**Background**
A rental firm places delivery robots in hotels, offices and hospitals for weeks at a time. It needs a self-driving floor carrier with a fixed open deck and a camera that looks down on the load and reads its label. The buildings carry printed floor codes for finding the way. Staff with no training load it, shove it and lean on it. The firm takes 300 a year.

**Goals**
- Carry 10 kg in standard 400 x 300 mm totes, up to 500 mm high.
- Reach 1.5 m/s, and run 8 hours on a charge at a mean draw of 60 W.
- Cross door strips and lift sills 5 mm high.
- Turn round in a corridor 1.2 m wide.
- Show its state to people on either side, and let someone behind it start it.
- Let a fitter change the battery in ten minutes with hand tools.

**Constraints**
- At most 700 mm wide and 800 mm long.
- Mass 30 kg, for lifting by two people.
- A stop control 900 to 1,150 mm above the floor, which takes a 200 N blow from above.
- Stop when touched at foot level on any side. Stop functions to category 3 of ISO 13849-1.
- Stop from top speed, laden, within 1.5 m.
- After a stop, one person can push it away.
- Parts above the deck take a 100 N shove, with the base held, and keep their shape.
- 48 V system. The firm's charging docks stay in use. They have two spring contacts, one 39 mm above the other, centred 142 mm above the floor. Each presses with 20 N, and they supply 54.6 V at 5 A.
- Dry indoor use on hard floors and short carpet, 5 to 35 °C.

# The design

**What the loads come to**

I expect the robot to weigh about 34 kg, so 44 kg laden. Speeding up at 1.2 m/s² takes 44 x 1.2 = 53 N, plus about 9 N of rolling drag. A 200 N blow on the stop control and a 100 N shove at the top size the upper frame. The tote sets the opening above the deck: 440 mm between the uprights and 554 mm under the camera.

**Turning in the corridor**

Two driven wheels steer by their difference in speed. With the axle at one end, 230 mm from the middle, the far end would sweep a circle of at least 2 x (230 + 357) = 1,174 mm. That leaves 13 mm a side in the corridor. I put the axle under the middle, with a swivel caster at each end. Even a square-cornered outline of 594 x 714 mm would then sweep only 930 mm.

**Keeping the driven wheels on the floor**

With four rigid supports, two casters on 5 mm strips would lift the drive wheels clear. Sprung wheels cure that but let the robot lean. At 12 N/mm each, a 10 kg load 100 mm off centre would move the top by 10 mm.

I use a rocker without springs. Two milled 6061 arms and a 20 x 50 cross bar form one cradle, which turns on two 10 mm pins 85 mm ahead of the axle. The drive wheels hang behind the pins and the front caster ahead of them. The chassis rests on the pins and on the rear caster.

With the casters trailing, a load in the middle of the deck puts 258/343 = 75% on the pins. The tyres take 117/202 = 58% of that, or 44% of the load. Laden, I estimate 196 N on both tyres, 122 N on the front caster and 113 N on the rear. The cradle swings 3° each way, so the drive wheels can rise or sink 8 mm. Rubber rings on guide rods end the travel.

**Driving and stopping**

Each 150 mm wheel has a 100 W servo motor (0.32 N m at 3,000 rpm) and a 10:1 planetary reducer, which give about 3 N m rated and 8 N m peak. Speeding up needs 62 N x 0.075 m / 2 = 2.3 N m per wheel. Pushing the front caster over a 5 mm sill needs about 122 x 0.576 = 70 N, or 2.6 N m per wheel. At 1.5 m/s the motor turns at 1,910 rpm. A 20:1 reducer would need 3,820 rpm, above its rating.

The wheel sits on a stub axle in two 6003 bearings, so floor shocks bypass the reducer. If one wheel carries all 196 N, the outer bearing sees 196 x 26/16 = 320 N. A sideways skid at a friction of 0.6 adds 118 x 75/16 = 550 N, against a static rating of about 3.2 kN.

A quick stop at 1.8 m/s² from the 2 m/s limit takes 1.1 m and needs a friction of 79/192 = 0.41, as braking takes about 4 N off the tyres. The 88 J goes into a brake resistor.

**Holding the camera and the stop button over the load**

A single mast would put 100 N x 0.61 m = 61 N m on one foot. Two posts joined by a bridge bend as a portal: 50 N x 0.31 m = 16 N m at each joint. Each post is a 40 x 136 mm 6063 extrusion with four M6 screw ports at both ends. Below, it stands on a bent aluminium tower; above, it carries a 3 mm beam. Through the row of screw holes, tower flange and beam each keep 84 mm of width, so the stress is about 128 MPa against a yield near 190 MPa. The tower's two feet keep 63 mm between them and would see about 170 MPa, as long as the lid's four pillars take the sideways thrust. The stop button sits near the left post, where a blow bends the beam least. Two bosses beside it pass the blow to the beam.

**Stopping on touch**

A safety edge runs round the skirt and stands 17 mm proud of the shell. It feeds a category 3 relay that opens two drive relays in series. Each contact of the stop button opens one of the same two. Near obstacles the robot slows to 0.15 m/s, from which it should stop in about 10 mm. A brake release switch in the left end frees the wheels for pushing.

**Power and docking**

A 48 V, 12 Ah pack holds 576 Wh. With a tenth kept back it gives 518/60 = 8.6 h; a 10 Ah pack would give 7.2 h. Two copper strips 14 mm wide and 73 mm long meet the dock contacts. They charge through diodes, so the battery cannot make them live.

**Shaping for 300 a year**

The large covers are vacuum formed in ABS and trimmed by router, because 300 sets do not justify moulds of this size. Forming asks for draft: the skirt leans 2.4°. Chassis sheet is 5052 aluminium, except for the steel rear caster bracket. It is cut by laser and bent where needed, with clinch nuts where it is too thin to tap. The 6 mm base plate is tapped, and the rest is built up from it. Axles and pins are turned steel, and the TPU tyres are moulded on to turned hubs. The bezel is printed in PA12. Motors, reducers, casters, battery, drivers, computer and sensors are bought. Among them is a camera that reads the floor codes through a 60 mm hole in the middle of the base plate.

**Getting cables past moving and closed parts**

The camera lead runs up a covered groove of the right post, through slots of at least 20 x 10 mm that pass its moulded plug. Light and stop leads run inside the posts. The motor leads have a loop that takes up the cradle's swing.

**Building and opening it**

Skirt, cradle, rear caster, trays and electronics go on to the base plate in that order. Top frame, shell, posts and towers are built as a lid and held by eight screws from below. Battery, deck and bridge follow. The deck is held by magnets. It lifts out by hand and bares the battery, which has four screws.

**Check against the brief**

- Payload and tote: met, with 440 mm of width and 554 mm of height. Between rests 260 mm apart, 10 kg on a strip of deck 100 mm wide gives 98 x 260/4/150 = 42 MPa, against about 190. Reading labels and floor codes is to be tested.
- Speed: met, 2 m/s.
- Run time: met at 8.6 h with a new pack if the mean draw is 60 W; the draw is to be tested. Once the pack has lost about 7.5% of its capacity it misses 8 h, so it must be replaced by then or be larger.
- Sills: 12 mm of ground clearance and 8 mm of wheel travel suffice. The tyres need a friction of about 0.4, to be tested.
- Turning and outline: met as drawn, under 930 mm and 594 x 714 mm. The wider base is still to be fitted into 700 x 800 mm; it would then sweep at most the diagonal, 1,063 mm.
- State and starting: met, by lit bridge ends and a rear panel with a start key.
- Battery change in ten minutes: to be tested.
- Mass: missed. My estimate is 34 kg without cables, against 30 kg. With deck and battery out it is under 34 - 4.4 = 29.6 kg, again without cables. The wider base and the added safety edges will use up some of that margin, so it must be weighed with them and the cables on. Will 30 kg in that state do for lifting?
- Stop control: met. Its top is at 1,032 mm, and the blow gives about 59 MPa in the beam.
- Touch stop and category 3: laid out for it, to be tested, above all at the edge's joint at the rear. The circuit's faults have yet to be analysed to ISO 13849-1.
- Stopping distance: 1.1 m plus reaction time, which must stay under 0.19 s; to be tested, as is the friction of 0.41.
- Pushing by hand: possible while the battery has charge and the main switch is on, against about 9 N of rolling drag and that of the gears, to be measured. With a dead battery the brakes stay on: a miss, which needs a release that works without the battery.
- 100 N shove: not shown yet; the whole is to be tested. The tower's feet come to 170 of 190 MPa, and only if the pillars take the thrust. Their share has to be worked out, and the feet made thicker if it falls short. The camera's bracket is bent from 3 mm steel, as 2 mm would bend above about 70 N on the camera's lower end; 3 mm takes about 70 x (3/2)² = 158 N.
- 48 V: met by pack, motors and drivers. Volume: the processes suit 300 a year, but the makers' capacity is still to be asked. Dock: the strips match in height and spacing, but the contacts must reach 17 mm in over the safety edge; the firm has yet to tell their reach. Against their 2 x 20 N the brakes hold 93 N, if the tyres grip, to be tested. Indoor use: heat under the covers at 35 °C and drag on short carpet are to be tested.

There are four weak spots, all open.

- The rocker makes the robot easy to rock. Empty, about 34 N at the bridge lifts the rear caster (88 N x 0.343 m over 0.9 m), and about 31 N sideways lifts a drive wheel. The travel stops then stiffen it, but about 68 N tips it over sideways (334 N x 0.2 m over 0.98 m). To stand 100 N, it needs tyres or skids more than 100 x 0.98/334 = 0.29 m out all round, and skids further still, as they hang 12 mm up and touch only once it leans. So wide a base has yet to be drawn within 700 x 800 mm, and a tip test must prove it.
- If power fails on the move, the holding brakes pull 93 N. Empty, that needs a friction of about 0.66, so the tyres will skid on smooth floors. How far has to be worked out; if it is over 1.5 m, the top speed must come down towards 1.5 m/s.
- The safety edge feels only what is near the floor, so a table top can meet the posts unfelt, and a raised desk the bridge. That can crush a hand, so both need safety edges, and sensors at their height that slow the robot first.
- The casters' ball races have no seals and will need replacing. Will the firm do that, or must the casters be sealed ones?

The first and the third are misses. For the wider stance, the places of tyres, casters and skids under a larger skirt have to be worked out. For the sensing above the deck, it is where edges and sensors sit beside tote and camera, and how they join the stop circuit. Neither is in the model below yet, and both must be built and tested before any robot goes out to a customer.

design.py (build123d, millimetres) builds the pieces and their assembly, and ends with product, the parts list, where each made piece names the folder of its shop programs. Its other words: bodies: what moves as one, the first standing still; joins: how the copies of a body hold; joints: a tree, each at 0 in the pose drawn; stops: copies that meet at the end of a range; couples: gears, screws, belts and cables; rolls: how it runs on the floor; cables: drawn only; order: each copy with the way it comes from, and how far; show: about six seconds of the product at work; along: threaded on before the wire is fixed; carries: the load of its use; yearly: how many are made in a year; spec: the ratings, loads, sizes and flows of such a product; drives: what moves each axis; tools: tool points with their payload; tolerances: datums, sizes and fits that matter, by piece. Part 1 of 3:

FILE: design.py
"""Two-wheeled delivery robot with a fixed deck and a camera gantry. X runs along the bridge, +Y is forward."""

import functools
import math

from build123d import *


# ---- Shop standards
PITCH = {3: 0.5, 4: 0.7, 5: 0.8, 6: 1.0}
CLEAR = {3: 3.4, 4: 4.5, 5: 5.5, 6: 6.6}
SHEET, HEAVY_SHEET, BOARD_T, LEAD_IN = 2, 3, 1.6, 0.5
STANDOFF_D, STANDOFF_H = 4.2, 10
CLINCH = {4: (5.4, 7.9, 2), 5: (6.4, 8.7, 2), 6: (8.7, 11, 4)}  # shank, body, height
LIMITER_D, LIMITER_HOLE, LIMITER_FLANGE = 6, 7.5, (11, 0.5)  # steel sleeves that carry the M4 screws' load past the covers
SIDES = (1, -1)

# ---- Covers. An oval is (half size along X, half size along Y, radius of its ends on X): eight arcs that meet at OVAL_TURNS.
OVAL_TURNS = (35, 86)
WALL = 3
SKIRT_Z, SEAM_Z, SEAM_GAP, CREASE_Z, SHELL_Z = 18, 185, 1.2, 238, 333
SKIRT_FOOT, SEAM, CREASE, SHELL_TOP = (273, 333, 2500), (280, 340, 2500), (277, 337, 2500), (264, 275, 500)
SKIRT_R, CREASE_R, SHELL_R = 7, 14, 7
SKIRT_FLANGE, SHELL_FLANGE = 22, 32
SKIRT_SCREWS, SHELL_SCREWS = [(257, 85), (223, 240), (75, 311)], [(120, 220), (224, 98)]  # one quarter of each pattern
SKIRT_LEAN = math.degrees(math.atan((SEAM[1] - SKIRT_FOOT[1]) / (SEAM_Z - SKIRT_Z)))
BAND_LEAN = math.degrees(math.atan((SEAM[1] - CREASE[1]) / (CREASE_Z - SEAM_Z - SEAM_GAP)))
BUMPER_Z, BUMPER_H, BUMPER_OUT, BUMPER_R, BUMPER_SCREW_Z, BUMPER_SEAT, BUMPER_JOINT = 21, 32, 24, 14, 40, 8, 1
BUMPER_LEAD_Z, BUMPER_LEAD_TURN, BUMPER_LEAD_HOLE = 44, -4, 8  # the lead leaves the edge's back, through a bush that grips it
SLOT_W, SLOT_H, SLOT_Z, SLOT_PLAY = 120, 22, 209, 0.15
SOCKET_Z, SOCKET_D, SOCKET_FLANGE, SOCKET_SCREWS = 84, 16, (40, 28, 2), [(-15, -9), (15, 9)]
SWITCH_Z, RELEASE_Z, SWITCH_HOLE = 120, 150, (19.4, 13)  # main switch and brake release, in the left end

# ---- Charging strips
CHARGE_Z, CHARGE_W, CHARGE_H, CHARGE_R, CHARGE_DEPTH, CHARGE_PLAY = 142, 82, 62, 4, 30, 1
STRIP_L, STRIP_W, STRIP_T, STRIP_PITCH, STRIP_SUNK, STRIP_PLAY, STRIP_SCREW_PITCH = 73, 14, 3, 39, 2, 0.2, 60
CHARGE_SCREWS, CHARGE_THREAD, TERMINAL_D, TERMINAL_HOLE = [(-14, 14), (14, 14)], 16, 5, 5.2
LABEL = (75, 19, 0.5)

# ---- Display panel, in the plane of the shell's facet
PANEL_Y, PANEL_Z, PANEL_TILT = -302, 281, 34.5
BEZEL_W, BEZEL_H, BEZEL_T, BEZEL_R = 128, 98, 1.5, 8
BEZEL_BODY, BEZEL_BODY_R, BEZEL_PLAY = (122, 92, 9.5), 5, 0.5
SCREEN, SCREEN_V = (95, 54), 14
LCD, LCD_LIFT, LCD_HEADER, PRINT_PLAY = (101, 60, 6.5), 2.5, 30, 0.4  # the screen stands on its pin header and four feet
KEY_RIM, KEY_FOOT, KEY_TRAVEL, KEY_SWITCH_H, KEY_GAP = 1.2, 1.5, 1.2, 5.2, 0.2  # each key lies over a 3.5 N switch of 0.7 travel
KEY_HOLLOW = KEY_SWITCH_H - KEY_TRAVEL + KEY_GAP
KEY_D, KEY_V, KEY_U = 21, -30, (-35, 0)
LAMP_D, LAMP_U, LEVEL, LEVEL_U = 4, (17, 51), (16, 6, 5), 35
PANEL_BOLTS = [(side * 52, -40) for side in SIDES]
PANEL_SCREWS, LAMP_ROOM = [(side * 56.5, 36) for side in SIDES], (40, 10, 2)

# ---- Deck, posts and bridge
DECK, DECK_Z, DECK_T = (267, 280, 500), 339, 3
POST_X, POST_T, POST_W, POST_R, POST_PLAY = 220, 40, 136, 14, 1
POST_Z, GROOVE_COVER_L = DECK_Z - DECK_T, 585
MAGNET, STRIKE, MAGNETS = (8, 5), (16, 1), [(185, 110)]  # each magnet holds on a steel disc that is stuck to the top frame
GROOVE_PITCH, GROOVE_W = 34, 7
GROOVE_YS = [GROOVE_PITCH * (k - 1.5) for k in range(4)]
POST_WALL, GROOVE_ROOM, PORT_X, PORT_BOSS = 1.8, (6, 12), POST_X + POST_T / 2, 11
PAD_L, PAD_W, CABLE_HOLE, BUSH_WALL = 124, 20, 12, 1
BRIDGE_Z, BRIDGE_SEAM, BRIDGE_GAP, BRIDGE_KNEE, BRIDGE_TOP = 946, 971, 0.5, 979, 1004
BRIDGE, CROWN, BRIDGE_DRAFT, BRIDGE_EDGE_R = (540, 152, 24), (488, 110, 14), 1.3, 5
BRIDGE_WALL, CAP_WALL = 2.5, 2.6
LENS_X, LENS_H, LENS_T, LENS_SUNK, LENS_PLAY = 178, 18, 4, 0.5, 0.2
COVER_SCREWS = [(120, 42)]
STOP_X, STOP_HOLE, STOP_COLLAR, STOP_HEAD, STOP_TRAVEL = -178, 22.3, (41, 11), (45, 48, 26), 3
STOP_NOTCH, STOP_DEPTH, STOP_SOCKET = (3.2, 24.1), 18, (8, 8, 4)
STOP_BOSSES = [(STOP_X, side * 24) for side in SIDES]  # they pass a blow on the button to the beam
CAMERA, CAMERA_WINDOW, CAMERA_X, CAMERA_Y, CAMERA_TILT = (54, 32, 36), (46, 24), 13, 24, 35
BRACKET_PLATE, BRACKET_FLANGE = 39, 24
CAMERA_SCREWS = [(u, v) for u in (-17, 17) for v in (-10, -28)]
BRACKET_SCREWS, CAMERA_LEAD = [(CAMERA_X + u, 38) for u in (-17, 17)], (CAMERA_X, 36)
BEAM_Z, BEAM_L, BEAM_W, BEAM_FLANGE, BEAM_H = BRIDGE_Z + BRIDGE_WALL, 510, 134, 340, 26
BOSS_D, INSERT_D, INSERT_HOLE_L, LEAD_X = 14, 5, 14, POST_X + 4.5
USB_SLOT, FRAME_SLOT_L, FRAME_SLOT_X, BEAM_SLOT_X = (20, 10), 28, POST_X - 6, POST_X - 14  # they pass the camera lead's moulded USB-C plug, 12 x 6.5
LIGHT_BOARD, LIGHT_X, LIGHT_HOLE, LIGHT_SCREWS = (58, 124), 228, 14, [(-13, -34), (-13, 34)]

# ---- Chassis
PLATE_T, PLATE_INSET, FLOOR_HOLE = 6, 8, 60
PLATE_Z = SKIRT_Z + WALL + PLATE_T
FRAME_T, FRAME_W, FRAME_INSET = 4, 504, 7
FRAME_TOP, FRAME_Z = SHELL_Z - WALL, SHELL_Z - WALL - FRAME_T
FRAME_WINDOW, FRAME_WINDOW_Y = (250, 180, 30), 115  # the battery lifts out through the rear one
PAD_T = POST_Z - FRAME_TOP
TOWER_X, TOWER_TOP, TOWER_FOOT, TOWER_FLANGE, TOWER_SCREWS = 227, 128, 240, 25, [(241, 98)]
TOWER_WINDOW, TOWER_FOOT_FROM, TOWER_RIB = 90, 74, 18
PILLAR_D, SHELF_PILLAR_D, PILLARS = 20, 14, [(162, 176)]
RESTS = [(side * x, y) for x, y in ((130, -196), (60, 0), (130, 196)) for side in SIDES]  # near the pillars, and on the frame's middle bar
SKID_D, SKID_H, SKID_BEVEL, SKID_BORE, SKIDS = 26, 9, 4, 11, [(110, 276)]  # beyond the casters, where they catch a tilt
CASTER_Y, CASTER_H, CASTER_D, CASTER_W, CASTER_TRAIL, CASTER_WELL, CASTER_HOLES = 230, 100, 75, 42, 28, 148, [(23, 23)]
HAT_SPAN, HAT_W, HAT_FOOT, HAT_SCREWS = 150, 70, 26, [(92, 22)]
SHELF_Z, SHELF, SHELF_PILLARS = 117, (240, 112, 6), [(95, 48.5)]
TRAY_Z, TRAY_SPAN, TRAY_FOOT, TRAY_NEAR, TRAY_MIDDLE, TRAY_FAR, TRAY_LIP = 134, 244, 22, 164, 222, 280, 10
TRAY_WALL_Y, TRAY_WALL_W, TRAY_WALL_Z = 309, 120, 219
TRAY_SCREWS = [(136, 196), (136, 264)]
BATTERY, BATTERY_Y, BATTERY_EARS, BATTERY_SCREWS = (200, 88, 108), -108, (234, 60, 3), [(109, 20)]  # low and behind the axle, against the pitch of braking
RESISTOR, RESISTOR_AT, RESISTOR_SCREWS = (50, 29, 15), (202, -212), [(-19.85, -10.7), (19.85, 10.7)]  # 50 W aluminium housing
GUARD_X, GUARD_W, GUARD_Y, GUARD_Z, GUARD_CORNER, GUARD_FOOT, GUARD_SCREW_Y = 204, 34, 83, 164, 40, 18, 94
SENSOR, SENSOR_SCREWS = (110, 14, 20), [(-45, SLOT_Z), (45, SLOT_Z)]
DRIVER, DRIVER_X, DRIVER_SCREWS = (70, 64, 28), 83, [(-25, -37), (25, 37)]
COMPUTER, COMPUTER_AT, COMPUTER_SCREWS = (96, 76, 34), (0, TRAY_MIDDLE), [(38, 44)]
POWER_BOARD, POWER_AT, POWER_SCREWS = (148, 104), (42, -TRAY_MIDDLE), [(69, 46)]
EDGE_RELAY, EDGE_RELAY_AT, EDGE_RELAY_SCREWS = (50, 72, 36), (-80, -TRAY_MIDDLE), [(-16, -43), (16, 43)]
CONTROL_BOARD, CONTROL_SCREWS = (88, 88), [(39, 34)]
FLOOR_CAMERA, FLOOR_CAMERA_SCREWS, RING_LIGHT_H, RING_LIGHT_SCREWS = (29, 29, 30), [(10, 10)], 12, [(0, -35), (0, 35)]

# ---- Where the plugs stand on the boards
POWER_PLUGS = {"battery": (-67, 30), "switch": (-68, 12), "stop": (-68, -4), "release": (-68, -24), "left driver": (-14, 45), "right driver": (8, 45), "control": (42, 47),
               "computer": (68, 30), "resistor": (60, 8), "strips": (44, -44), "socket": (26, -45), "edge relay": (-55, -46)}
CONTROL_PLUGS = {"power": (-18, -39), "panel": (11, -39), "computer": (27, -39), "rear sensor": (38, -20), "right driver": (38, -1), "right light": (38, 18),
                 "front sensor": (12, 38), "ring light": (-12, 38), "left light": (-38, 18), "left driver": (-38, -1)}
PANEL_PLUG, LIGHT_PLUG = (-25, 4), (-22, 10)

# ---- Cable ways, and where cables meet the bought units
WAY_D, TOWER_WAY_Z, SHELF_WAY_Z, GLAND, FITTING_DEPTH = 14, FRAME_Z - 19, 104, (9, 6), 16
SADDLE, SADDLE_AT, SADDLE_HOLE = (28, 26, 4), (175, -7), 4.8  # holds the leads up beside each wheel
BATTERY_GLAND, OUTLET_Y, MOTOR_OUTLET = (-32, 68), 25, 20
DRIVER_SOCKET, DRIVER_SOCKET_Y, DRIVER_TOP_X = (12, 16, 10), 22, 20
COMPUTER_PORT_XS, COMPUTER_PORT_Y, ANTENNA_X, EDGE_SOCKET_Y = (-38, -23, -8, 7, 22), -26, 40, 26

# ---- The cradle. It is a rocker: the drive wheels hang behind its pivots and the front caster ahead of them, and the chassis
# rests on these pivots and on the rear caster. So all four wheels follow the floor, and the tyres carry 45% of the robot and of its load.
# Along the axle, sizes count from the swing arm's inner face.
WHEEL_D, WHEEL_W, TRACK, TREAD, TREAD_CROWN, TREAD_R, RIM_GROOVE = 150, 35, 400, 6, 0.4, 3, (6, 1)
AXLE_Z, ARM_X, ARM_T, ARM_BOSS, ARM_REACH, ARM_NOSE, TAIL_REACH, TAIL_H = WHEEL_D / 2, 160, 20, 38, 85, 152, 90, 16
ARM_SWING = 3  # each way: the drive wheels rise or sink 8 between the casters
CROSS_BAR, BAR_AT, BAR_SEAT, BAR_SCREW, BAR_THREAD = (20, 50), 135, 3, 15, 18  # ties the arms into one cradle, which keeps the gantry upright
BAR_GROOVE, TENON, TENON_RUN_OUT = 18, (17.9, 4), 12  # the bar's ends are milled to fit the arms' grooves
TONGUE_T, TONGUE_W, TONGUE_R, TONGUE_SCREWS = 8, (130, 66), 6, [(x, BAR_AT) for x in (-54, -18, 18, 54)]  # carries the front caster
HUB_R, BOSS_R, ARM_HOLES = 31, 21, [(52, 26), (110, 18), (-48, 14)]
BEARING_ID, BEARING_OD, BEARING_W, SPACER_L, PILOT_L = 17, 35, 10, 6, 3  # bearing 6003
WAVE_ID, WAVE_T, WAVE_FITTED = 27.2, 0.4, 2  # the wave washer that preloads the pair
BEARINGS = [PILOT_L + SPACER_L + k * (BEARING_W + SPACER_L) for k in range(2)]
SEAT_L = BEARINGS[1] + BEARING_W
WEB_AT, WEB_T, RIM_T, WEB_HOLES = SEAT_L + SPACER_L, 13, 5, (6, 30, 39)
WHEEL_AT, AXLE_END, COLLAR = TRACK / 2 - ARM_X, WEB_AT + WEB_T - 0.5, (22, 4)
WHEEL_KEY, OUTPUT_D, OUTPUT_L, OUTPUT_KEY = (5, 12), 10, 25, 3  # keys to DIN 6885
KEY_SEAT, HUB_KEYWAY, OUTPUT_KEYWAY, RELIEF_D = 3, 2.3, 1.4, 13  # depths to DIN 6885, and the slotting tool's run-out
RATIO, REDUCER, REDUCER_L, REDUCER_PCD = 10, 42, 48, 50
MOTOR, MOTOR_D, MOTOR_L, BRAKE_L, ENCODER_L, MOTOR_PCD = 40, 37, 55, 20, 14, 46  # 40 mm servo flange
PIN_D, BUSH_D, BUSH_L, BUSH_FLANGE, END_PLAY = 10, 14, 8, (18, 1.5), 0.2
BLOCK_L, BLOCK_W, BLOCK_H, BLOCK_BEVEL, BLOCK_SCREW = 44, 24, 60, 10, 15
BLOCK_X, ROD_X = ARM_X - BUSH_FLANGE[1] - END_PLAY - BLOCK_W / 2, ARM_X + ARM_T / 2
TAIL_HOLE, ROD_D, BUFFER_D, BUFFER_T = 13, 10, 20, 6  # each tail swings between two rubber rings on a guide rod
TAIL_TRAVEL = round((ARM_REACH + TAIL_REACH + BUFFER_D / 2) * math.tan(math.radians(ARM_SWING)), 1)
BUFFER_AT = TAIL_H / 2 + TAIL_TRAVEL + BUFFER_T  # from the axle's height down to the rod's shoulder, and up to its tip
FOOT_THREAD, AXLE_THREAD = 14, 14
WHEEL_WELL, WHEEL_WELL_X = (74, 140), 214  # so wide that a wheel comes off its axle once the lid is lifted

UP = (Align.CENTER, Align.CENTER, Align.MIN)
DOWN = (Align.CENTER, Align.CENTER, Align.MAX)


# ---------------------------------------------------------------- Features that many pieces share
def four(points):
    """Points mirrored into all four quarters."""
    return [(sx * x, sy * y) for x, y in points for sx in SIDES for sy in SIDES]


def moved(points, x, y):
    return [(x + u, y + v) for u, v in points]


def square_on(circle):
    return four([(circle / 2 / math.sqrt(2),) * 2])


def oval(a, b, end_r, inset=0.0):
    """The face of an oval, moved inward by inset."""
    (s1, c1), (s2, c2) = [(math.sin(t), math.cos(t)) for t in map(math.radians, OVAL_TURNS)]
    u, v = a - end_r * (1 - s2), b - end_r * c2
    det = s1 * (c1 - c2) - (1 - c1) * (s2 - s1)
    long_r, corner_r = (u * (c1 - c2) - v * (s2 - s1)) / det, (v * s1 - u * (1 - c1)) / det
    cx, cy = (long_r - corner_r) * s1, b - long_r + (long_r - corner_r) * c1
    r, mid = corner_r - inset, math.radians(sum(OVAL_TURNS) / 2)
    corner = [(cx + r * s2, cy + r * c2), (cx + r * math.sin(mid), cy + r * math.cos(mid)), (cx + r * s1, cy + r * c1)]
    half = [*corner, (0, b - inset), *[(-x, y) for x, y in corner[::-1]], (inset - a, 0)]
    points = half + [(-x, -y) for x, y in half]
    return Face(Wire([Edge.make_three_point_arc(points[k], points[k + 1], points[(k + 2) % 16]) for k in range(0, 16, 2)]))


def rounded(length, width, radius, inset=0.0):
    with BuildSketch() as outline:
        RectangleRounded(length - 2 * inset, width - 2 * inset, radius - inset)
    return outline.face()


def slot(length, width, place=(0, 0)):
    with BuildSketch() as outline:
        with Locations(place):
            SlotOverall(length, width)
    return outline.face()


def hull(rows, blends=()):
    """A solid ruled through (z, face) rows, with a blend (z, radius) on the level edges named."""
    with BuildPart() as body:
        loft([face.moved(Pos(0, 0, z)) for z, face in rows], ruled=True)
        for z, radius in blends:
            fillet([e for e in body.edges() if all(abs((e @ t).Z - z) < 0.01 for t in (0, 0.5, 1))], radius)
    return body.part


def folded(points, t):
    """The section of a sheet whose middle runs through the points; each bend has an inner radius of one thickness."""
    path = [Vector(*p) for p in points]
    ways = [(b - a).normalized() for a, b in zip(path, path[1:])]
    flanks = []
    for side in SIDES:
        beside = [Vector(-w.Y, w.X) * (side * t / 2) for w in ways]
        edges, last = [], path[0] + beside[0]
        for corner, u, v, n, m in zip(path[1:], ways, ways[1:], beside, beside[1:]):
            back = 1.5 * t * math.tan(math.radians(u.get_angle(v)) / 2)
            start, end = corner - u * back + n, corner + v * back + m
            edges += [Edge.make_line(last, start), Edge.make_tangent_arc(start, u, end)]
            last = end
        flanks.append([*edges, Edge.make_line(last, path[-1] + beside[-1])])
    ends = [Edge.make_line(flanks[0][k] @ at, flanks[1][k] @ at) for k, at in ((0, 0), (-1, 1))]
    return Face(Wire([*flanks[0], *flanks[1], *ends]))


def fold(plane, points, t, start, end):
    """Adds a bent strip: its section lies in the plane, and it runs from start to end along the plane's normal."""
    extrude(plane.offset(start) * folded(points, t), amount=end - start, dir=plane.z_dir)


def hat(span, foot, height, t):
    """The middle line of a hat section: span inside its legs, height to its top."""
    half = [(span / 2 + foot, t / 2), (span / 2 + t / 2, t / 2), (span / 2 + t / 2, height - t / 2)]
    return half + [(-u, v) for u, v in half[::-1]]


def holes(points, d, plane=Plane.XY, depth=None):
    with Locations(plane), Locations(*points):
        Hole(d / 2, depth)


def tapped(points, d, depth, plane=Plane.XY):
    """Blind threads into the plane, with the tap drill three pitches deeper."""
    with Locations(plane), Locations(*points):
        Cylinder(d / 2, depth, align=DOWN, mode=Mode.SUBTRACT)
        Cylinder((d - PITCH[d]) / 2, depth + 3 * PITCH[d], align=DOWN, mode=Mode.SUBTRACT)


def turned(profile):
    """Adds a solid of revolution about Z from its (radius, z) outline."""
    revolve(Face(Wire.make_polygon([(r, 0, z) for r, z in profile])), Axis.Z)


def sleeve(inside, outside, length, edge=0.3):
    i, o = inside / 2, outside / 2
    return [(i + edge, 0), (o - edge, 0), (o, edge), (o, length - edge), (o - edge, length), (i + edge, length), (i, length - edge), (i, edge)]


def under(z):
    return Plane((0, 0, z), x_dir=(1, 0, 0), z_dir=(0, 0, -1))


def on_skirt(z, turn=0):
    """The plane that touches the skirt at height z: at the rear, or (turn -90) at the left end."""
    reach = SKIRT_FOOT[0 if turn else 1] + (z - SKIRT_Z) * math.tan(math.radians(SKIRT_LEAN))
    return Plane(Rot(0, 0, turn) * Pos(0, -reach, z) * Rot(90 + SKIRT_LEAN, 0, 0))


# Where the fittings sit on the covers; each plane's normal points out of the robot.
FACET = Plane(Pos(0, PANEL_Y, PANEL_Z) * Rot(90 - PANEL_TILT, 0, 0))
PANEL = FACET.offset(0.15)  # on bonding tape
CHARGE_FACE = Plane.XZ.offset(TRAY_WALL_Y + CHARGE_DEPTH).shift_origin((0, -TRAY_WALL_Y - CHARGE_DEPTH, CHARGE_Z))
REAR_ARC = oval(*SKIRT_FOOT).edges().sort_by(Axis.Y)[0].arc_center
BUMPER_LEAD = Plane(Pos(REAR_ARC) * Rot(0, 0, BUMPER_LEAD_TURN) * Pos(-REAR_ARC) * on_skirt(BUMPER_LEAD_Z).location)
CRADLE, PIVOT = Pos(0, 0, AXLE_Z), Vector(0, ARM_REACH, AXLE_Z)
CAMERA_BACK = Plane(Pos(0, CAMERA_Y, -HEAVY_SHEET / 2) * Rot(90 - CAMERA_TILT, 0, 0)).offset(-HEAVY_SHEET / 2)


# ---------------------------------------------------------------- Covers
@functools.cache
def shell_body(wall=0, past=0):
    """The red shell's outside, or with wall the room inside it; past carries it on below the seam."""
    top = oval(SHELL_TOP[0] - wall / 3, SHELL_TOP[1], SHELL_TOP[2] + 8 * wall, 0.54 * wall)  # keeps the wall even on steep and on flat slopes
    rows = [(SEAM_Z + SEAM_GAP - past, oval(*SEAM, wall - past * math.tan(math.radians(BAND_LEAN)))), (CREASE_Z - wall / 4, oval(*CREASE, wall)), (SHELL_Z - wall, top)]
    with BuildPart() as body:
        add(hull(rows, [(rows[1][0], CREASE_R - wall), (rows[2][0], SHELL_R - wall)]))
        split(bisect_by=FACET.offset(-wall), keep=Keep.BOTTOM)
    return body.part


def shell_opening():
    with BuildSketch() as opening:
        add(oval(*SHELL_TOP, SHELL_FLANGE))
        with GridLocations(0, 2 * FRAME_WINDOW_Y, 1, 2):
            RectangleRounded(*FRAME_WINDOW)
        with Locations(*four(PILLARS), *RESTS):
            Circle(14)
        RectangleRounded(2 * PORT_X + PAD_W + 2, PAD_L + 2, PAD_W / 2 + 1)
    return opening.face()


def panel_window():
    return rounded(*BEZEL_BODY[:2], BEZEL_BODY_R, -BEZEL_PLAY)


def sensor_slot():
    return rounded(SLOT_W, SLOT_H, 2)


def make_shell():
    with BuildPart() as shell:
        add(shell_body())
        add(shell_body(WALL, 1), mode=Mode.SUBTRACT)
        extrude(Plane.XY.offset(SHELL_Z) * shell_opening(), amount=2 * WALL, both=True, mode=Mode.SUBTRACT)
        holes(four(SHELL_SCREWS), LIMITER_HOLE, Plane.XY.offset(SHELL_Z), 2 * WALL)
        extrude(FACET * panel_window(), amount=2 * WALL, both=True, mode=Mode.SUBTRACT)
        extrude(Plane.XZ * Pos(0, SLOT_Z) * sensor_slot(), amount=SEAM[1] + 1, both=True, mode=Mode.SUBTRACT)
    return shell.part


@functools.cache
def skirt_body(wall=0, past=0):
    lean = math.tan(math.radians(SKIRT_LEAN))
    rows = [(SKIRT_Z + wall, oval(*SKIRT_FOOT, wall - wall * lean)), (SEAM_Z + past, oval(*SEAM, wall - past * lean))]
    return hull(rows, [(SKIRT_Z + wall, SKIRT_R - wall)])


def charge_window():
    return CHARGE_FACE * rounded(CHARGE_W, CHARGE_H, CHARGE_R, -CHARGE_PLAY)


def switch_windows():
    return [Plane(on_skirt(z, -90).origin, x_dir=(0, -1, 0), z_dir=(-1, 0, 0)) * rounded(*SWITCH_HOLE, 1.6) for z in (SWITCH_Z, RELEASE_Z)]


def make_skirt():
    with BuildPart() as skirt:
        add(skirt_body())
        add(skirt_body(WALL, 1), mode=Mode.SUBTRACT)
        extrude(Plane.XY.offset(SKIRT_Z) * oval(*SKIRT_FOOT, SKIRT_FLANGE), amount=2 * WALL, both=True, mode=Mode.SUBTRACT)
        holes(four(SKIRT_SCREWS), LIMITER_HOLE, under(SKIRT_Z), 2 * WALL)
        extrude(charge_window(), amount=4 * WALL, both=True, mode=Mode.SUBTRACT)
        extrude(switch_windows(), amount=2 * WALL, both=True, mode=Mode.SUBTRACT)
        holes([(0, 0)], SOCKET_D + 0.5, on_skirt(SOCKET_Z), 2 * WALL)
        holes(SOCKET_SCREWS, CLEAR[3], on_skirt(SOCKET_Z), 2 * WALL)
        holes([(0, 0)], CLEAR[4], on_skirt(BUMPER_SCREW_Z), 2 * WALL)
        holes([(0, 0)], BUMPER_LEAD_HOLE, BUMPER_LEAD, 2 * WALL)
    return skirt.part


@functools.cache
def bumper_body():
    lean, top = math.tan(math.radians(SKIRT_LEAN)), BUMPER_Z + BUMPER_H
    with BuildPart() as body:
        add(hull([(BUMPER_Z, oval(*SKIRT_FOOT, -BUMPER_OUT)), (top, oval(*SKIRT_FOOT, 1 - BUMPER_OUT))], [(top, BUMPER_R)]))
        add(hull([(z, oval(*SKIRT_FOOT, (SKIRT_Z - z) * lean)) for z in (BUMPER_Z - 1, top + 1)]), mode=Mode.SUBTRACT)
    return body.part


def bumper_screw_seat():
    """The stepped hole for the screw that holds both ends of the strip down."""
    with BuildPart() as seat:
        with Locations(Location(on_skirt(BUMPER_SCREW_Z).offset(BUMPER_SEAT).origin, (90, 0, 0))):
            Cylinder(4.5, BUMPER_OUT, align=UP)
            Cylinder(CLEAR[5] / 2, BUMPER_SEAT + 1, align=DOWN)
    return seat.part


def make_bumper():
    """A safety edge, stuck round the skirt; its ends meet at the rear. Its hollow, with a front and a rear switching strip, is not drawn"""
    with BuildPart() as bumper:
        add(bumper_body())
        with Locations(on_skirt(BUMPER_SCREW_Z)):
            Box(BUMPER_JOINT, 2 * BUMPER_H, 4 * BUMPER_OUT, mode=Mode.SUBTRACT)
        add(bumper_screw_seat(), mode=Mode.SUBTRACT)
    return bumper.part


SLOT_R = min(e.radius for e in oval(*SEAM).edges() if abs((e @ 0.5).X) < 1) - (SLOT_Z - SEAM_Z) * math.tan(math.radians(BAND_LEAN))
SLOT_Y = SEAM[1] - (SLOT_Z - SEAM_Z) * math.tan(math.radians(BAND_LEAN)) - 0.5
WINDOW_HALF = math.asin((SLOT_W / 2 - 0.3) / SLOT_R)


def make_sensor_window():
    """Dark acrylic, bent to the shell's curve; its outer face touches z = 0."""
    half = math.degrees(WINDOW_HALF)
    with BuildPart() as window:
        with BuildSketch(Plane.XZ):
            with BuildLine():
                inner, outer = [CenterArc((0, -SLOT_R), r, 90 - half, 2 * half) for r in (SLOT_R - SHEET, SLOT_R)]
                Line(inner @ 0, outer @ 0)
                Line(inner @ 1, outer @ 1)
            make_face()
        extrude(amount=SLOT_H / 2 - SLOT_PLAY, both=True)
        fillet([e for e in window.edges() if abs(e.length - SHEET) < 0.01], 2)
    return window.part


# ---------------------------------------------------------------- Display panel
def key_outline(grow=0.0):
    with BuildSketch() as outline:
        Circle(KEY_D / 2 + grow)
    return outline.face()


def make_bezel():
    back = Plane.XY.offset(-BEZEL_BODY[2])
    with BuildPart() as bezel:
        extrude(rounded(BEZEL_W, BEZEL_H, BEZEL_R), amount=BEZEL_T)
        chamfer(bezel.edges().group_by(Axis.Z)[-1], 0.6)
        extrude(rounded(*BEZEL_BODY[:2], BEZEL_BODY_R), amount=-BEZEL_BODY[2])
        with Locations((0, SCREEN_V)):
            Box(*SCREEN, 4 * BEZEL_T, mode=Mode.SUBTRACT)
        with Locations(back), Locations((0, SCREEN_V)):
            Box(LCD[0] + 2 * PRINT_PLAY, LCD[1] + 2 * PRINT_PLAY, LCD_LIFT + LCD[2] + PRINT_PLAY, align=UP, mode=Mode.SUBTRACT)
        for u in KEY_U:
            extrude(Pos(u, KEY_V) * key_outline(PRINT_PLAY), amount=BEZEL_BODY[2], both=True, mode=Mode.SUBTRACT)
            extrude(back * Pos(u, KEY_V) * key_outline(KEY_RIM + PRINT_PLAY), amount=KEY_FOOT + KEY_TRAVEL, mode=Mode.SUBTRACT)
        holes([(u, KEY_V) for u in LAMP_U], LAMP_D)
        with Locations((LEVEL_U, KEY_V, BEZEL_T)):
            Box(LEVEL[0] + 2 * PRINT_PLAY, LEVEL[1] + 2 * PRINT_PLAY, LEVEL[2], align=DOWN, mode=Mode.SUBTRACT)
            Box(LEVEL[0] - 2, LEVEL[1] - 1.4, BEZEL_T + BEZEL_BODY[2], align=DOWN, mode=Mode.SUBTRACT)  # leaves a ledge for the window
        with Locations(back), Locations((sum(LAMP_U) / 2, KEY_V + 2.5)):
            Box(*LAMP_ROOM, align=UP, mode=Mode.SUBTRACT)  # room for the lamps and their resistors
        holes(PANEL_SCREWS, 2.3, back, 7.4)
        holes(PANEL_BOLTS, CLEAR[3])
    return bezel.part


def make_key():
    """A cap on a switch, whose rubber button brings it back. Its foot stops on the board once the switch has closed."""
    height = BEZEL_BODY[2] + BEZEL_T + 1 - KEY_TRAVEL
    with BuildPart() as key:
        extrude(key_outline(KEY_RIM), amount=KEY_FOOT)
        extrude(key_outline(), amount=height)
        fillet(key.edges().group_by(Axis.Z)[-1], 0.8)
        extrude(key_outline(-1), amount=KEY_HOLLOW, mode=Mode.SUBTRACT)
    return key.part


def make_level_window():
    with BuildPart() as window:
        Box(*LEVEL, align=DOWN)
    return window.part


def make_screen():
    """Its back lies on z = 0. The header's four pins are not drawn"""
    with BuildPart() as screen:
        Box(*LCD, align=UP)
        with Locations((0, 0, LCD[2])):
            Box(SCREEN[0] - 0.6, SCREEN[1] - 0.6, 1.5, align=UP)
        with Locations((LCD_HEADER, 0)):
            Box(10, 2.5, LCD_LIFT, align=DOWN)
        with GridLocations(LCD[0] - 8, LCD[1] - 8, 2, 2):
            Cylinder(2.5, LCD_LIFT, align=DOWN)
    return screen.part


def circuit_board(size, screws, radius=3):
    with BuildPart() as board:
        extrude(rounded(*size, radius), amount=BOARD_T)
        holes(screws, 3.2)
    return board.part


def make_panel_board():
    return circuit_board(BEZEL_BODY[:2], PANEL_SCREWS + PANEL_BOLTS, BEZEL_BODY_R)


# ---------------------------------------------------------------- Charging contacts
STRIP_SCREWS = four([(STRIP_SCREW_PITCH / 2, STRIP_PITCH / 2)])


def strip_outline(grow=0.0):
    return rounded(STRIP_L, STRIP_W, 2, -grow)


def make_charge_block():
    with BuildPart() as block:
        extrude(rounded(CHARGE_W, CHARGE_H, CHARGE_R), amount=-CHARGE_DEPTH)
        with BuildSketch():
            with GridLocations(0, STRIP_PITCH, 1, 2):
                add(strip_outline(STRIP_PLAY))
        extrude(amount=-STRIP_SUNK, mode=Mode.SUBTRACT)
        holes(STRIP_SCREWS, TERMINAL_HOLE)
        tapped([(u, -v) for u, v in CHARGE_SCREWS], 4, CHARGE_THREAD, under(-CHARGE_DEPTH))
    return block.part


def make_charge_strip():
    with BuildPart() as strip:
        extrude(strip_outline(), amount=-STRIP_T)
        with GridLocations(STRIP_SCREW_PITCH, 0, 2, 1):
            CounterSinkHole(CLEAR[3] / 2, 3.4, counter_sink_angle=90)
    return strip.part


def make_warning_label():
    with BuildPart() as label:
        extrude(rounded(*LABEL[:2], 1), amount=LABEL[2])
    return label.part


# ---------------------------------------------------------------- Deck and gantry
PORTS = [(side * PORT_X, y) for side in SIDES for y in GROOVE_YS]
POST_WAYS = [(side * PORT_X, 0) for side in SIDES]
LEAD_AT = (LEAD_X, GROOVE_YS[1])


def deck_outline():
    with BuildSketch() as outline:
        add(oval(*DECK))
        with GridLocations(2 * (POST_X + POST_T), 0, 2, 1):
            Rectangle(2 * (POST_T + POST_PLAY), POST_W + 2 * POST_PLAY, mode=Mode.SUBTRACT)
        fillet(outline.vertices().filter_by(lambda v: abs(abs(v.Y) - POST_W / 2 - POST_PLAY) < 0.01), 3)
    return outline.face()


def make_deck():
    """The posts stand in its notches and magnets hold it down; lifted and tilted, it comes out and opens the lid's windows."""
    with BuildPart() as deck:
        extrude(deck_outline(), amount=DECK_T, dir=(0, 0, 1))
    return deck.part


def post_section():
    """Four T-grooves in the inner face, a screw port behind each, and five cells; the inner face lies on x = 0."""
    port = PORT_X - POST_X
    with BuildSketch() as cells:
        with Locations((POST_WALL, 0)):
            Rectangle(POST_T - 2 * POST_WALL, POST_W - 2 * POST_WALL, align=(Align.MIN, Align.CENTER))
        fillet(cells.vertices().group_by(Axis.X)[-1], POST_R - POST_WALL)
        with Locations(*[(0, y) for y in GROOVE_YS]):
            Rectangle(2 * (GROOVE_ROOM[0] + 2 * POST_WALL), GROOVE_ROOM[1] + 2 * POST_WALL, mode=Mode.SUBTRACT)
            Rectangle(2 * POST_T, POST_WALL, mode=Mode.SUBTRACT)
            with Locations((port, 0)):
                Circle(PORT_BOSS / 2, mode=Mode.SUBTRACT)
        fillet(cells.vertices().filter_by(lambda v: abs(v.Y) < POST_W / 2 - POST_WALL - 0.1 and v.X < POST_T - POST_WALL - 0.1 and abs(v.X - port) < 10.5), 0.8)
    with BuildSketch() as section:
        Rectangle(POST_T, POST_W, align=(Align.MIN, Align.CENTER))
        fillet(section.vertices().group_by(Axis.X)[-1], POST_R)
        fillet(section.vertices().group_by(Axis.X)[0], 1.5)
        add(cells.sketch, mode=Mode.SUBTRACT)
        with Locations(*[(0, y) for y in GROOVE_YS]):
            Rectangle(4 * POST_WALL, GROOVE_W, mode=Mode.SUBTRACT)
            with Locations((POST_WALL + GROOVE_ROOM[0] / 2, 0)):
                RectangleRounded(*GROOVE_ROOM, 1, mode=Mode.SUBTRACT)
            with Locations((port, 0)):
                Circle((6 - PITCH[6]) / 2, mode=Mode.SUBTRACT)
    return section.face()


POST_L, PORT_THREAD = BEAM_Z - POST_Z, 18


def make_post():
    with BuildPart() as post:
        extrude(post_section(), amount=POST_L, dir=(0, 0, 1))
        for z in (0, POST_L):
            holes([(PORT_X - POST_X, y) for y in GROOVE_YS], 6, Plane.XY.offset(z), PORT_THREAD)
    return post.part


def make_post_pad():
    with BuildPart() as pad:
        with BuildSketch():
            SlotOverall(PAD_L, PAD_W, rotation=90)
        extrude(amount=PAD_T)
        holes([(0, y) for y in GROOVE_YS], CLEAR[6])
        holes([(0, 0)], CABLE_HOLE)
    return pad.part


def lead_slots():
    """Where the camera's lead goes into the bridge, and comes out again."""
    return [slot(*USB_SLOT, (BEAM_SLOT_X, LEAD_AT[1])), slot(*USB_SLOT, CAMERA_LEAD)]


def make_beam():
    t, flat = HEAVY_SHEET, BEAM_W - 4 * HEAVY_SHEET
    edge = BEAM_W / 2 - t / 2
    with BuildPart() as beam:
        extrude(rounded(BEAM_L, flat, 6), amount=t)
        fold(Plane.YZ, [(-edge, BEAM_H), (-edge, t / 2), (edge, t / 2), (edge, BEAM_H)], t, -BEAM_FLANGE / 2, BEAM_FLANGE / 2)
        holes(PORTS, CLEAR[6])
        holes(POST_WAYS, CABLE_HOLE)
        holes(four(COVER_SCREWS) + BRACKET_SCREWS, CLEAR[4])
        holes(LIGHT_STANDOFFS, STANDOFF_D)
        extrude(lead_slots(), amount=t, mode=Mode.SUBTRACT)
    return beam.part


LIGHT_STANDOFFS = [(side * (LIGHT_X + u), v) for side in SIDES for u, v in LIGHT_SCREWS]


@functools.cache
def bridge_tray_body(wall=0, past=0):
    lean, side = BRIDGE_DRAFT / (BRIDGE_SEAM - BRIDGE_Z), 0.88 * wall  # the sides draw thinner than the floor
    rows = [(BRIDGE_Z + wall, rounded(*BRIDGE, BRIDGE_DRAFT + side - wall * lean)), (BRIDGE_SEAM + past, rounded(*BRIDGE, side - past * lean))]
    return hull(rows, [(BRIDGE_Z + wall, BRIDGE_EDGE_R - wall)])


def post_openings():
    with BuildSketch() as opening:
        with Locations((PORT_X, 0)):
            Rectangle(POST_T + 2 * POST_PLAY, POST_W + 2 * POST_PLAY)
        fillet(opening.vertices().group_by(Axis.X)[-1], POST_R + POST_PLAY)
        fillet(opening.vertices().group_by(Axis.X)[0], 3)
        mirror(about=Plane.YZ)
    return opening.faces()


def make_bridge_tray():
    floor = Plane.XY.offset(BRIDGE_Z)
    with BuildPart() as tray:
        add(bridge_tray_body())
        add(bridge_tray_body(BRIDGE_WALL, 1), mode=Mode.SUBTRACT)
        with Locations(*[(side * (LENS_X + 50), 0, BRIDGE_SEAM - LENS_H) for side in SIDES]):
            Box(100, 2 * BRIDGE[1], 2 * LENS_H, align=UP, mode=Mode.SUBTRACT)
        for face in [*lead_slots(), *post_openings()]:
            extrude(floor * face, amount=2 * BRIDGE_WALL, both=True, mode=Mode.SUBTRACT)
        holes(four(COVER_SCREWS) + BRACKET_SCREWS, LIMITER_HOLE, floor, 2 * BRIDGE_WALL)
    return tray.part


@functools.cache
def bridge_cap_body(wall=0, past=0):
    knee = BRIDGE_KNEE - wall * 0.4
    rows = [(BRIDGE_SEAM + BRIDGE_GAP - past, rounded(*BRIDGE, wall - past / 19)), (knee, rounded(*BRIDGE, wall + 0.4)), (BRIDGE_TOP - wall, rounded(*CROWN, wall * 0.42))]
    return hull(rows, [(BRIDGE_TOP - wall, BRIDGE_EDGE_R + 1 - wall)])


def stop_notch():
    """Keeps the button from turning when it is twisted free."""
    width, over_all = STOP_NOTCH
    reach = over_all - STOP_HOLE / 2 + width / 2
    return slot(reach, width, (STOP_X + reach / 2, 0))


def make_bridge_cap():
    with BuildPart() as cap:
        add(bridge_cap_body())
        add(bridge_cap_body(CAP_WALL, 1), mode=Mode.SUBTRACT)
        holes([(STOP_X, 0)], STOP_HOLE, Plane.XY.offset(BRIDGE_TOP), 2 * CAP_WALL)  # 22 mm panel hole with its notch, IEC 60947-5-1
        extrude(Plane.XY.offset(BRIDGE_TOP) * stop_notch(), amount=-2 * CAP_WALL, mode=Mode.SUBTRACT)
    return cap.part


BOSS_L = BRIDGE_TOP - CAP_WALL - BEAM_Z - HEAVY_SHEET


def make_cap_boss():
    with BuildPart() as boss:
        Cylinder(BOSS_D / 2, BOSS_L, align=UP)
        holes([(0, 0)], INSERT_D, depth=INSERT_HOLE_L)  # for a heat-set insert M4
    return boss.part


def make_light_lens():
    """A strip of opal acrylic, bent hot round the bridge's end."""
    with BuildPart() as lens:
        with BuildSketch():
            add(rounded(*BRIDGE, LENS_SUNK))
            add(rounded(*BRIDGE, LENS_SUNK + LENS_T), mode=Mode.SUBTRACT)
            split(bisect_by=Plane.YZ.offset(LENS_X + LENS_PLAY))
        extrude(amount=LENS_H)
    return lens.part


def make_light_board():
    with BuildPart() as board:
        add(circuit_board(LIGHT_BOARD, LIGHT_SCREWS, 10))
        holes([(PORT_X - LIGHT_X, 0)], LIGHT_HOLE)
    return board.part


def make_camera_bracket():
    """Its flange lies under z = 0; the camera looks along the slanted plate, down on to the parcel as it is laid in from the display side."""
    tilt, plate, t = math.radians(CAMERA_TILT), BRACKET_PLATE, HEAVY_SHEET
    tip = (CAMERA_Y - plate * math.sin(tilt), -t / 2 - plate * math.cos(tilt))
    with BuildPart() as bracket:
        fold(Plane.YZ, [tip, (CAMERA_Y, -t / 2), (CAMERA_Y + BRACKET_FLANGE, -t / 2)], t, -CAMERA[0] / 2, CAMERA[0] / 2)
        holes(moved(BRACKET_SCREWS, -CAMERA_X, 0), CLINCH[4][0], depth=t + 1)
        extrude(slot(*USB_SLOT, (0, CAMERA_LEAD[1])), amount=-t, mode=Mode.SUBTRACT)
        holes(CAMERA_SCREWS, CLEAR[3], CAMERA_BACK, t + 1)
    return bracket.part


# ---------------------------------------------------------------- Chassis
BLOCK_SCREWS = [(side * BLOCK_X, PIVOT.Y + v) for side in SIDES for v in (-BLOCK_SCREW, BLOCK_SCREW)]
ROD_FEET = [(side * ROD_X, -TAIL_REACH) for side in SIDES]
GUARD_FEET = four([(GUARD_X, GUARD_SCREW_Y)])
HAT_FEET, BATTERY_FEET = moved(four(HAT_SCREWS), 0, -CASTER_Y), moved(four(BATTERY_SCREWS), 0, BATTERY_Y)
FOOT_SCREWS = HAT_FEET + BATTERY_FEET + GUARD_FEET + four(TRAY_SCREWS)
RESISTOR_FEET = moved(RESISTOR_SCREWS, *RESISTOR_AT)
LID_SCREWS = four(TOWER_SCREWS) + four(PILLARS)


def make_base_plate():
    with BuildPart() as plate:
        with BuildSketch():
            add(oval(*SKIRT_FOOT, PLATE_INSET))
            with GridLocations(2 * WHEEL_WELL_X, 0, 2, 1):
                RectangleRounded(*WHEEL_WELL, 6, mode=Mode.SUBTRACT)
        extrude(amount=-PLATE_T)
        holes([(0, side * CASTER_Y) for side in SIDES], CASTER_WELL)
        holes([(0, 0)], FLOOR_HOLE)
        holes(LID_SCREWS + BLOCK_SCREWS + ROD_FEET + four(SHELF_PILLARS), CLEAR[6])
        holes(FOOT_SCREWS + four(SKIDS), 5)
        holes(four(SKIRT_SCREWS), 4)
        holes(RING_LIGHT_SCREWS + RESISTOR_FEET, 3)
    return plate.part


def make_skid():
    r = SKID_D / 2
    with BuildPart() as skid:
        turned([(CLEAR[5] / 2, SKID_H), (r, SKID_H), (r, SKID_BEVEL), (r - SKID_BEVEL, 0), (SKID_BORE / 2, 0), (SKID_BORE / 2, SKID_H / 2), (CLEAR[5] / 2, SKID_H / 2)])
    return skid.part


def make_caster_bracket():
    with BuildPart() as bracket:
        fold(Plane.XZ, hat(HAT_SPAN, HAT_FOOT, CASTER_H + HEAVY_SHEET - PLATE_Z, HEAVY_SHEET), HEAVY_SHEET, -HAT_W / 2, HAT_W / 2)
        holes(four(CASTER_HOLES), CLINCH[5][0])
        holes(four(HAT_SCREWS), CLEAR[6])
    return bracket.part


def make_wheel_guard():
    """Arches over the tread, and keeps what the tyre throws up away from the boards."""
    t, top = SHEET, GUARD_Z - PLATE_Z
    half = [(GUARD_Y + GUARD_FOOT, t / 2), (GUARD_Y, t / 2), (GUARD_Y, top - GUARD_CORNER), (GUARD_Y - GUARD_CORNER, top)]
    with BuildPart() as guard:
        fold(Plane.YZ, half + [(-y, z) for y, z in half[::-1]], t, -GUARD_W / 2, GUARD_W / 2)
        holes([(0, side * GUARD_SCREW_Y) for side in SIDES], CLEAR[5])
    return guard.part


DRIVER_FEET = [(side * (DRIVER_X + u), side * v) for side in SIDES for u, v in DRIVER_SCREWS]


def make_driver_shelf():
    """Spreads the drivers' heat, and lifts off its pillars to free the motors."""
    with BuildPart() as shelf:
        extrude(rounded(*SHELF), amount=-HEAVY_SHEET)
        holes(four(SHELF_PILLARS), CLEAR[6])
        holes(DRIVER_FEET, CLINCH[4][0])
        holes(four(CONTROL_SCREWS), STANDOFF_D)
        holes(four(FLOOR_CAMERA_SCREWS), CLEAR[3])
    return shelf.part


POWER_FEET, COMPUTER_FEET = moved(four(POWER_SCREWS), *POWER_AT), moved(four(COMPUTER_SCREWS), *COMPUTER_AT)
EDGE_RELAY_FEET = moved(EDGE_RELAY_SCREWS, *EDGE_RELAY_AT)


def make_tray():
    """One piece serves in front, under the computer, and turned round at the rear, under power board and edge relay."""
    t, top = SHEET, TRAY_Z - PLATE_Z
    floor, flat = top - t / 2, TRAY_SPAN / 2 - 2 * t
    wall = Plane.XZ.offset(-TRAY_WALL_Y).shift_origin((0, TRAY_WALL_Y, -PLATE_Z))
    with BuildPart() as tray:
        fold(Plane.XZ, hat(TRAY_SPAN, TRAY_FOOT, top, t), t, -TRAY_FAR + t, -TRAY_NEAR - 2 * t)
        fold(Plane.YZ, [(TRAY_MIDDLE, floor), (TRAY_NEAR - t / 2, floor), (TRAY_NEAR - t / 2, floor + TRAY_LIP)], t, -flat, flat)
        fold(Plane.YZ, [(TRAY_MIDDLE, floor), (TRAY_WALL_Y - t / 2, floor), (TRAY_WALL_Y - t / 2, TRAY_WALL_Z - PLATE_Z)], t, -TRAY_WALL_W / 2, TRAY_WALL_W / 2)
        for start in (-flat, TRAY_WALL_W / 2 + 2 * t):
            fold(Plane.YZ, [(TRAY_MIDDLE, floor), (TRAY_FAR + t / 2, floor), (TRAY_FAR + t / 2, floor + TRAY_LIP)], t, start, start + flat - TRAY_WALL_W / 2 - 2 * t)
        holes([(side * x, y) for x, y in TRAY_SCREWS for side in SIDES], CLEAR[6], depth=2 * t)
        holes([(-x, -y) for x, y in POWER_FEET], STANDOFF_D)
        holes([(-x, -y) for x, y in EDGE_RELAY_FEET] + COMPUTER_FEET, CLINCH[4][0])
        holes(SENSOR_SCREWS + moved(CHARGE_SCREWS, 0, CHARGE_Z), CLEAR[4], wall, 2 * t)
        holes([(u, CHARGE_Z + v) for u, v in STRIP_SCREWS if v > 0], WAY_D, wall, 2 * t)
        holes([(0, SLOT_Z)], GLAND[0] + 1, wall, 2 * t)
    return tray.part


def make_tower():
    """A tapered pan beside the wheel: the post is screwed down on its top flange. Its web lies on x = 0."""
    t, height = HEAVY_SHEET, FRAME_Z - PLATE_Z
    low, high = Vector(0, TOWER_FOOT / 2, 2 * t), Vector(0, TOWER_TOP / 2, height - 2 * t)
    with BuildPart() as tower:
        with BuildSketch(Plane.YZ):
            Polygon(*[(low.Y, low.Z), (high.Y, high.Z), (-high.Y, high.Z), (-low.Y, low.Z)], align=None)
            with Locations((0, height / 2)):
                Circle(TOWER_WINDOW / 2, mode=Mode.SUBTRACT)
            with Locations((0, TOWER_WAY_Z - PLATE_Z)):
                Circle(WAY_D / 2, mode=Mode.SUBTRACT)
        extrude(amount=t)
        fold(Plane.XZ, [(t / 2, height - 4 * t), (t / 2, height - t / 2), (TOWER_FLANGE, height - t / 2)], t, t - high.Y, high.Y - t)
        foot = [(t / 2, 4 * t), (t / 2, t / 2), (TOWER_FLANGE, t / 2)]
        fold(Plane.XZ, foot, t, TOWER_FOOT_FROM, low.Y - 2 * t)
        edge = Plane(low, x_dir=(1, 0, 0), z_dir=high - low)
        fold(edge, [(t / 2, -2 * t), (t / 2, 1.5 * t), (TOWER_RIB, 1.5 * t)], t, TOWER_FLANGE, (high - low).length - TOWER_FLANGE)
        mirror(about=Plane.XZ)
        holes([(PORT_X - TOWER_X, y) for y in GROOVE_YS], CLEAR[6], Plane.XY.offset(height), 2 * t)
        holes([(PORT_X - TOWER_X, 0)], CABLE_HOLE, Plane.XY.offset(height), 2 * t)
        holes([(x - TOWER_X, side * y) for x, y in TOWER_SCREWS for side in SIDES], CLINCH[6][0], depth=t + 1)
    return tower.part

PILLAR_L, SHELF_PILLAR_L, PILLAR_THREAD = FRAME_Z - PLATE_Z, SHELF_Z - HEAVY_SHEET - PLATE_Z, 15


def tapped_pillar(d, length):
    with BuildPart() as pillar:
        Cylinder(d / 2, length, align=UP)
        chamfer(pillar.edges().filter_by(GeomType.CIRCLE), LEAD_IN)
        for end in (under(0), Plane.XY.offset(length)):
            tapped([(0, 0)], 6, PILLAR_THREAD, end)
    return pillar.part


def make_pillar():
    return tapped_pillar(PILLAR_D, PILLAR_L)


def make_shelf_pillar():
    return tapped_pillar(SHELF_PILLAR_D, SHELF_PILLAR_L)


def make_top_frame():
    with BuildPart() as frame:
        with BuildSketch() as outline:
            add(oval(*SHELL_TOP, FRAME_INSET))
            Rectangle(2 * SHELL_TOP[0], FRAME_W, mode=Mode.INTERSECT)
            with GridLocations(0, 2 * FRAME_WINDOW_Y, 1, 2):
                RectangleRounded(*FRAME_WINDOW, mode=Mode.SUBTRACT)
        extrude(amount=FRAME_T)
        holes(PORTS + four(PILLARS), CLEAR[6])
        holes(POST_WAYS, CABLE_HOLE)
        extrude(slot(FRAME_SLOT_L, USB_SLOT[1], (FRAME_SLOT_X, LEAD_AT[1])), amount=FRAME_T, mode=Mode.SUBTRACT)
        holes([(side * SADDLE_AT[0], side * SADDLE_AT[1]) for side in SIDES], SADDLE_HOLE)
        holes(four(SHELL_SCREWS), CLINCH[4][0])
    return frame.part


def make_power_board():
    return circuit_board(POWER_BOARD, four(POWER_SCREWS))


def make_control_board():
    return circuit_board(CONTROL_BOARD, four(CONTROL_SCREWS))


# ---------------------------------------------------------------- Drive module, with Z outward along the axle
def arm_outline():
    """Symmetric about its length, so that one arm serves left and, turned over, right."""
    knee, nose = Vector(TAIL_H / 2, 15 - TAIL_REACH), Vector(CROSS_BAR[1] / 2, ARM_NOSE)
    turns = [math.atan2(p.Y, p.X) + side * math.acos(HUB_R / p.length) for side, p in zip(SIDES, (knee, nose))]
    half = [(knee.X, -TAIL_REACH - 12), (knee.X, knee.Y), *[(HUB_R * math.cos(turn), HUB_R * math.sin(turn)) for turn in turns], (nose.X, nose.Y)]
    with BuildSketch() as outline:
        Circle(HUB_R)
        Polygon(*half, *[(-x, y) for x, y in half[::-1]], align=None)
        fillet(outline.vertices().filter_by(lambda v: abs(v.Y - knee.Y) < 0.01), 20)
        fillet(outline.vertices().group_by(Axis.Y)[0] + outline.vertices().group_by(Axis.Y)[-1], 2)
    return outline.face()


LIP_D, BAR_BORE, BAR_SCREWS = 30, (11, 6.5), [(side * BAR_SCREW, BAR_AT) for side in SIDES]
BAR_L = 2 * (ARM_X + BAR_SEAT)


def make_swing_arm():
    with BuildPart() as arm:
        extrude(arm_outline(), amount=ARM_T, dir=(0, 0, 1))
        Cylinder(BOSS_R, ARM_BOSS, align=UP)
        holes([(0, 0)], LIP_D)
        holes([(0, 0)], BEARING_OD, depth=SEAT_L)  # H7, for both bearings and the reducer's pilot
        holes([(0, ARM_REACH)], BUSH_D)
        mouths = arm.edges().filter_by(GeomType.CIRCLE).filter_by(lambda e: e.radius in (BEARING_OD / 2, BUSH_D / 2) and round((e @ 0).Z) in (0, ARM_T))
        chamfer(mouths, LEAD_IN)
        holes(square_on(REDUCER_PCD), CLEAR[4])
        for y, d in ARM_HOLES:
            holes([(0, y)], d)
        with Locations((0, BAR_AT)):
            Box(2 * HUB_R, BAR_GROOVE, BAR_SEAT, align=UP, mode=Mode.SUBTRACT)
        with Locations(Plane.XY.offset(ARM_T)), Locations(*BAR_SCREWS):
            CounterBoreHole(CLEAR[6] / 2, BAR_BORE[0] / 2, BAR_BORE[1])
        holes([(-TAIL_REACH, ARM_T / 2)], TAIL_HOLE, Plane.YZ)
    return arm.part


def bar_outline():
    """Flat bar as extruded, with a tenon milled on each end; the cutter runs out in an arc."""
    end, flank, face = BAR_L / 2, TENON[0] / 2, CROSS_BAR[0] / 2
    run_out = math.sqrt(TENON_RUN_OUT**2 - (TENON_RUN_OUT - face + flank) ** 2)
    with BuildSketch() as outline:
        with BuildLine():
            tenon = Polyline((0, 0), (end, 0), (end, flank - LEAD_IN), (end - LEAD_IN, flank), (end - TENON[1], flank))
            arc = TangentArc(tenon @ 1, (end - TENON[1] - run_out, face), tangent=(-1, 0))
            Polyline(arc @ 1, (0, face), (0, 0))
        make_face()
        mirror(about=Plane.XZ)
        mirror(about=Plane.YZ)
    return outline.face()


def bar_ends():
    return [Plane((side * BAR_L / 2, 0, 0), x_dir=(0, 0, 1), z_dir=(side, 0, 0)) for side in SIDES]


def make_cross_bar():
    """Its ends sit in the arms' grooves, and so set the two axles in line."""
    with BuildPart() as bar:
        extrude(bar_outline(), amount=CROSS_BAR[1] / 2, both=True)
        for end in bar_ends():
            tapped(moved(BAR_SCREWS, 0, -BAR_AT), 6, BAR_THREAD, end)
        tapped(moved(TONGUE_SCREWS, 0, -BAR_AT), 6, FOOT_THREAD, Plane.XY.offset(CROSS_BAR[1] / 2))
    return bar.part


FRONT_CASTER_HOLES, REAR_CASTER_HOLES = [moved(four(CASTER_HOLES), 0, side * CASTER_Y) for side in SIDES]


def make_caster_tongue():
    """Screwed down on the cross bar; the front caster hangs under its tip."""
    root, tip = TONGUE_W[0] / 2, TONGUE_W[1] / 2
    half = [(root, BAR_AT - CROSS_BAR[0] / 2), (root, BAR_AT + CROSS_BAR[0]), (tip, CASTER_Y + tip)]
    with BuildPart() as tongue:
        with BuildSketch() as outline:
            Polygon(*half, *[(-x, y) for x, y in half[::-1]], align=None)
            fillet(outline.vertices(), TONGUE_R)
        extrude(amount=TONGUE_T)
        holes(TONGUE_SCREWS, CLEAR[6])
        holes(FRONT_CASTER_HOLES, 5)
    return tongue.part


PIN_HEIGHT = PIVOT.Z - PLATE_Z


def block_outline():
    with BuildSketch() as outline:
        Rectangle(BLOCK_L, BLOCK_H, align=(Align.CENTER, Align.MIN))
        chamfer(outline.vertices().group_by(Axis.Y)[-1], BLOCK_BEVEL)
    return outline.face()


def make_pivot_block():
    """It is pinned to the cradle first, and finds its place on the play of its two screws."""
    with BuildPart() as block:
        extrude(Plane.YZ * block_outline(), amount=BLOCK_W / 2, both=True)
        holes([(0, PIN_HEIGHT)], PIN_D, Plane.YZ)
        chamfer(block.edges().filter_by(GeomType.CIRCLE), LEAD_IN)
        tapped([(0, side * BLOCK_SCREW) for side in SIDES], 6, FOOT_THREAD, under(0))
    return block.part


PIN_AT = -BUSH_FLANGE[1] - END_PLAY
PIN_GRIP = ARM_T + BLOCK_W - 2 * PIN_AT
CLIP_AT, CLIP_D, CLIP_T = PIN_GRIP + END_PLAY, 8, 1  # DIN 6799
PIN_R, PIN_L, PIN_HEAD = PIN_D / 2 - 0.015, round(PIN_GRIP + 5), (14, 3)


def make_pivot_pin():
    groove = [(PIN_R, CLIP_AT), (CLIP_D / 2, CLIP_AT), (CLIP_D / 2, CLIP_AT + CLIP_T + 0.05), (PIN_R, CLIP_AT + CLIP_T + 0.05)]
    with BuildPart() as pin:
        turned([(0, -PIN_HEAD[1]), (PIN_HEAD[0] / 2, -PIN_HEAD[1]), (PIN_HEAD[0] / 2, 0), (PIN_R, 0), *groove, (PIN_R, PIN_L - 1), (PIN_R - 1, PIN_L), (0, PIN_L)])
    return pin.part


AXLE_START, SOCKET_END = BEARINGS[0] - COLLAR[1], OUTPUT_L + 3
KEY_AT = WEB_AT + WHEEL_KEY[1] / 2 + 0.3


def make_stub_axle():
    r, (key, key_l) = BEARING_ID / 2, WHEEL_KEY
    with BuildPart() as axle:
        relief = [(0, SOCKET_END), (RELIEF_D / 2, SOCKET_END), (RELIEF_D / 2, OUTPUT_L), (OUTPUT_D / 2, OUTPUT_L)]
        bore = [*relief, (OUTPUT_D / 2, AXLE_START + LEAD_IN), (OUTPUT_D / 2 + LEAD_IN, AXLE_START)]
        turned([*bore, (COLLAR[0] / 2, AXLE_START), (COLLAR[0] / 2, BEARINGS[0]), (r, BEARINGS[0]), (r, AXLE_END - LEAD_IN), (r - LEAD_IN, AXLE_END), (0, AXLE_END)])
        holes([(0, 0)], 6 - PITCH[6])
        holes([(0, 0)], 6, Plane.XY.offset(AXLE_END), AXLE_THREAD)
        with Locations((0, 0, AXLE_START)):
            Box(OUTPUT_D / 2 + OUTPUT_KEYWAY, OUTPUT_KEY, OUTPUT_L - AXLE_START, align=(Align.MIN, Align.CENTER, Align.MIN), mode=Mode.SUBTRACT)
        with BuildSketch(Plane.YZ.offset(-r)):
            with Locations((0, KEY_AT + key / 2)):
                SlotOverall(key_l + key, key, rotation=90)
        extrude(amount=KEY_SEAT, mode=Mode.SUBTRACT)
    return axle.part
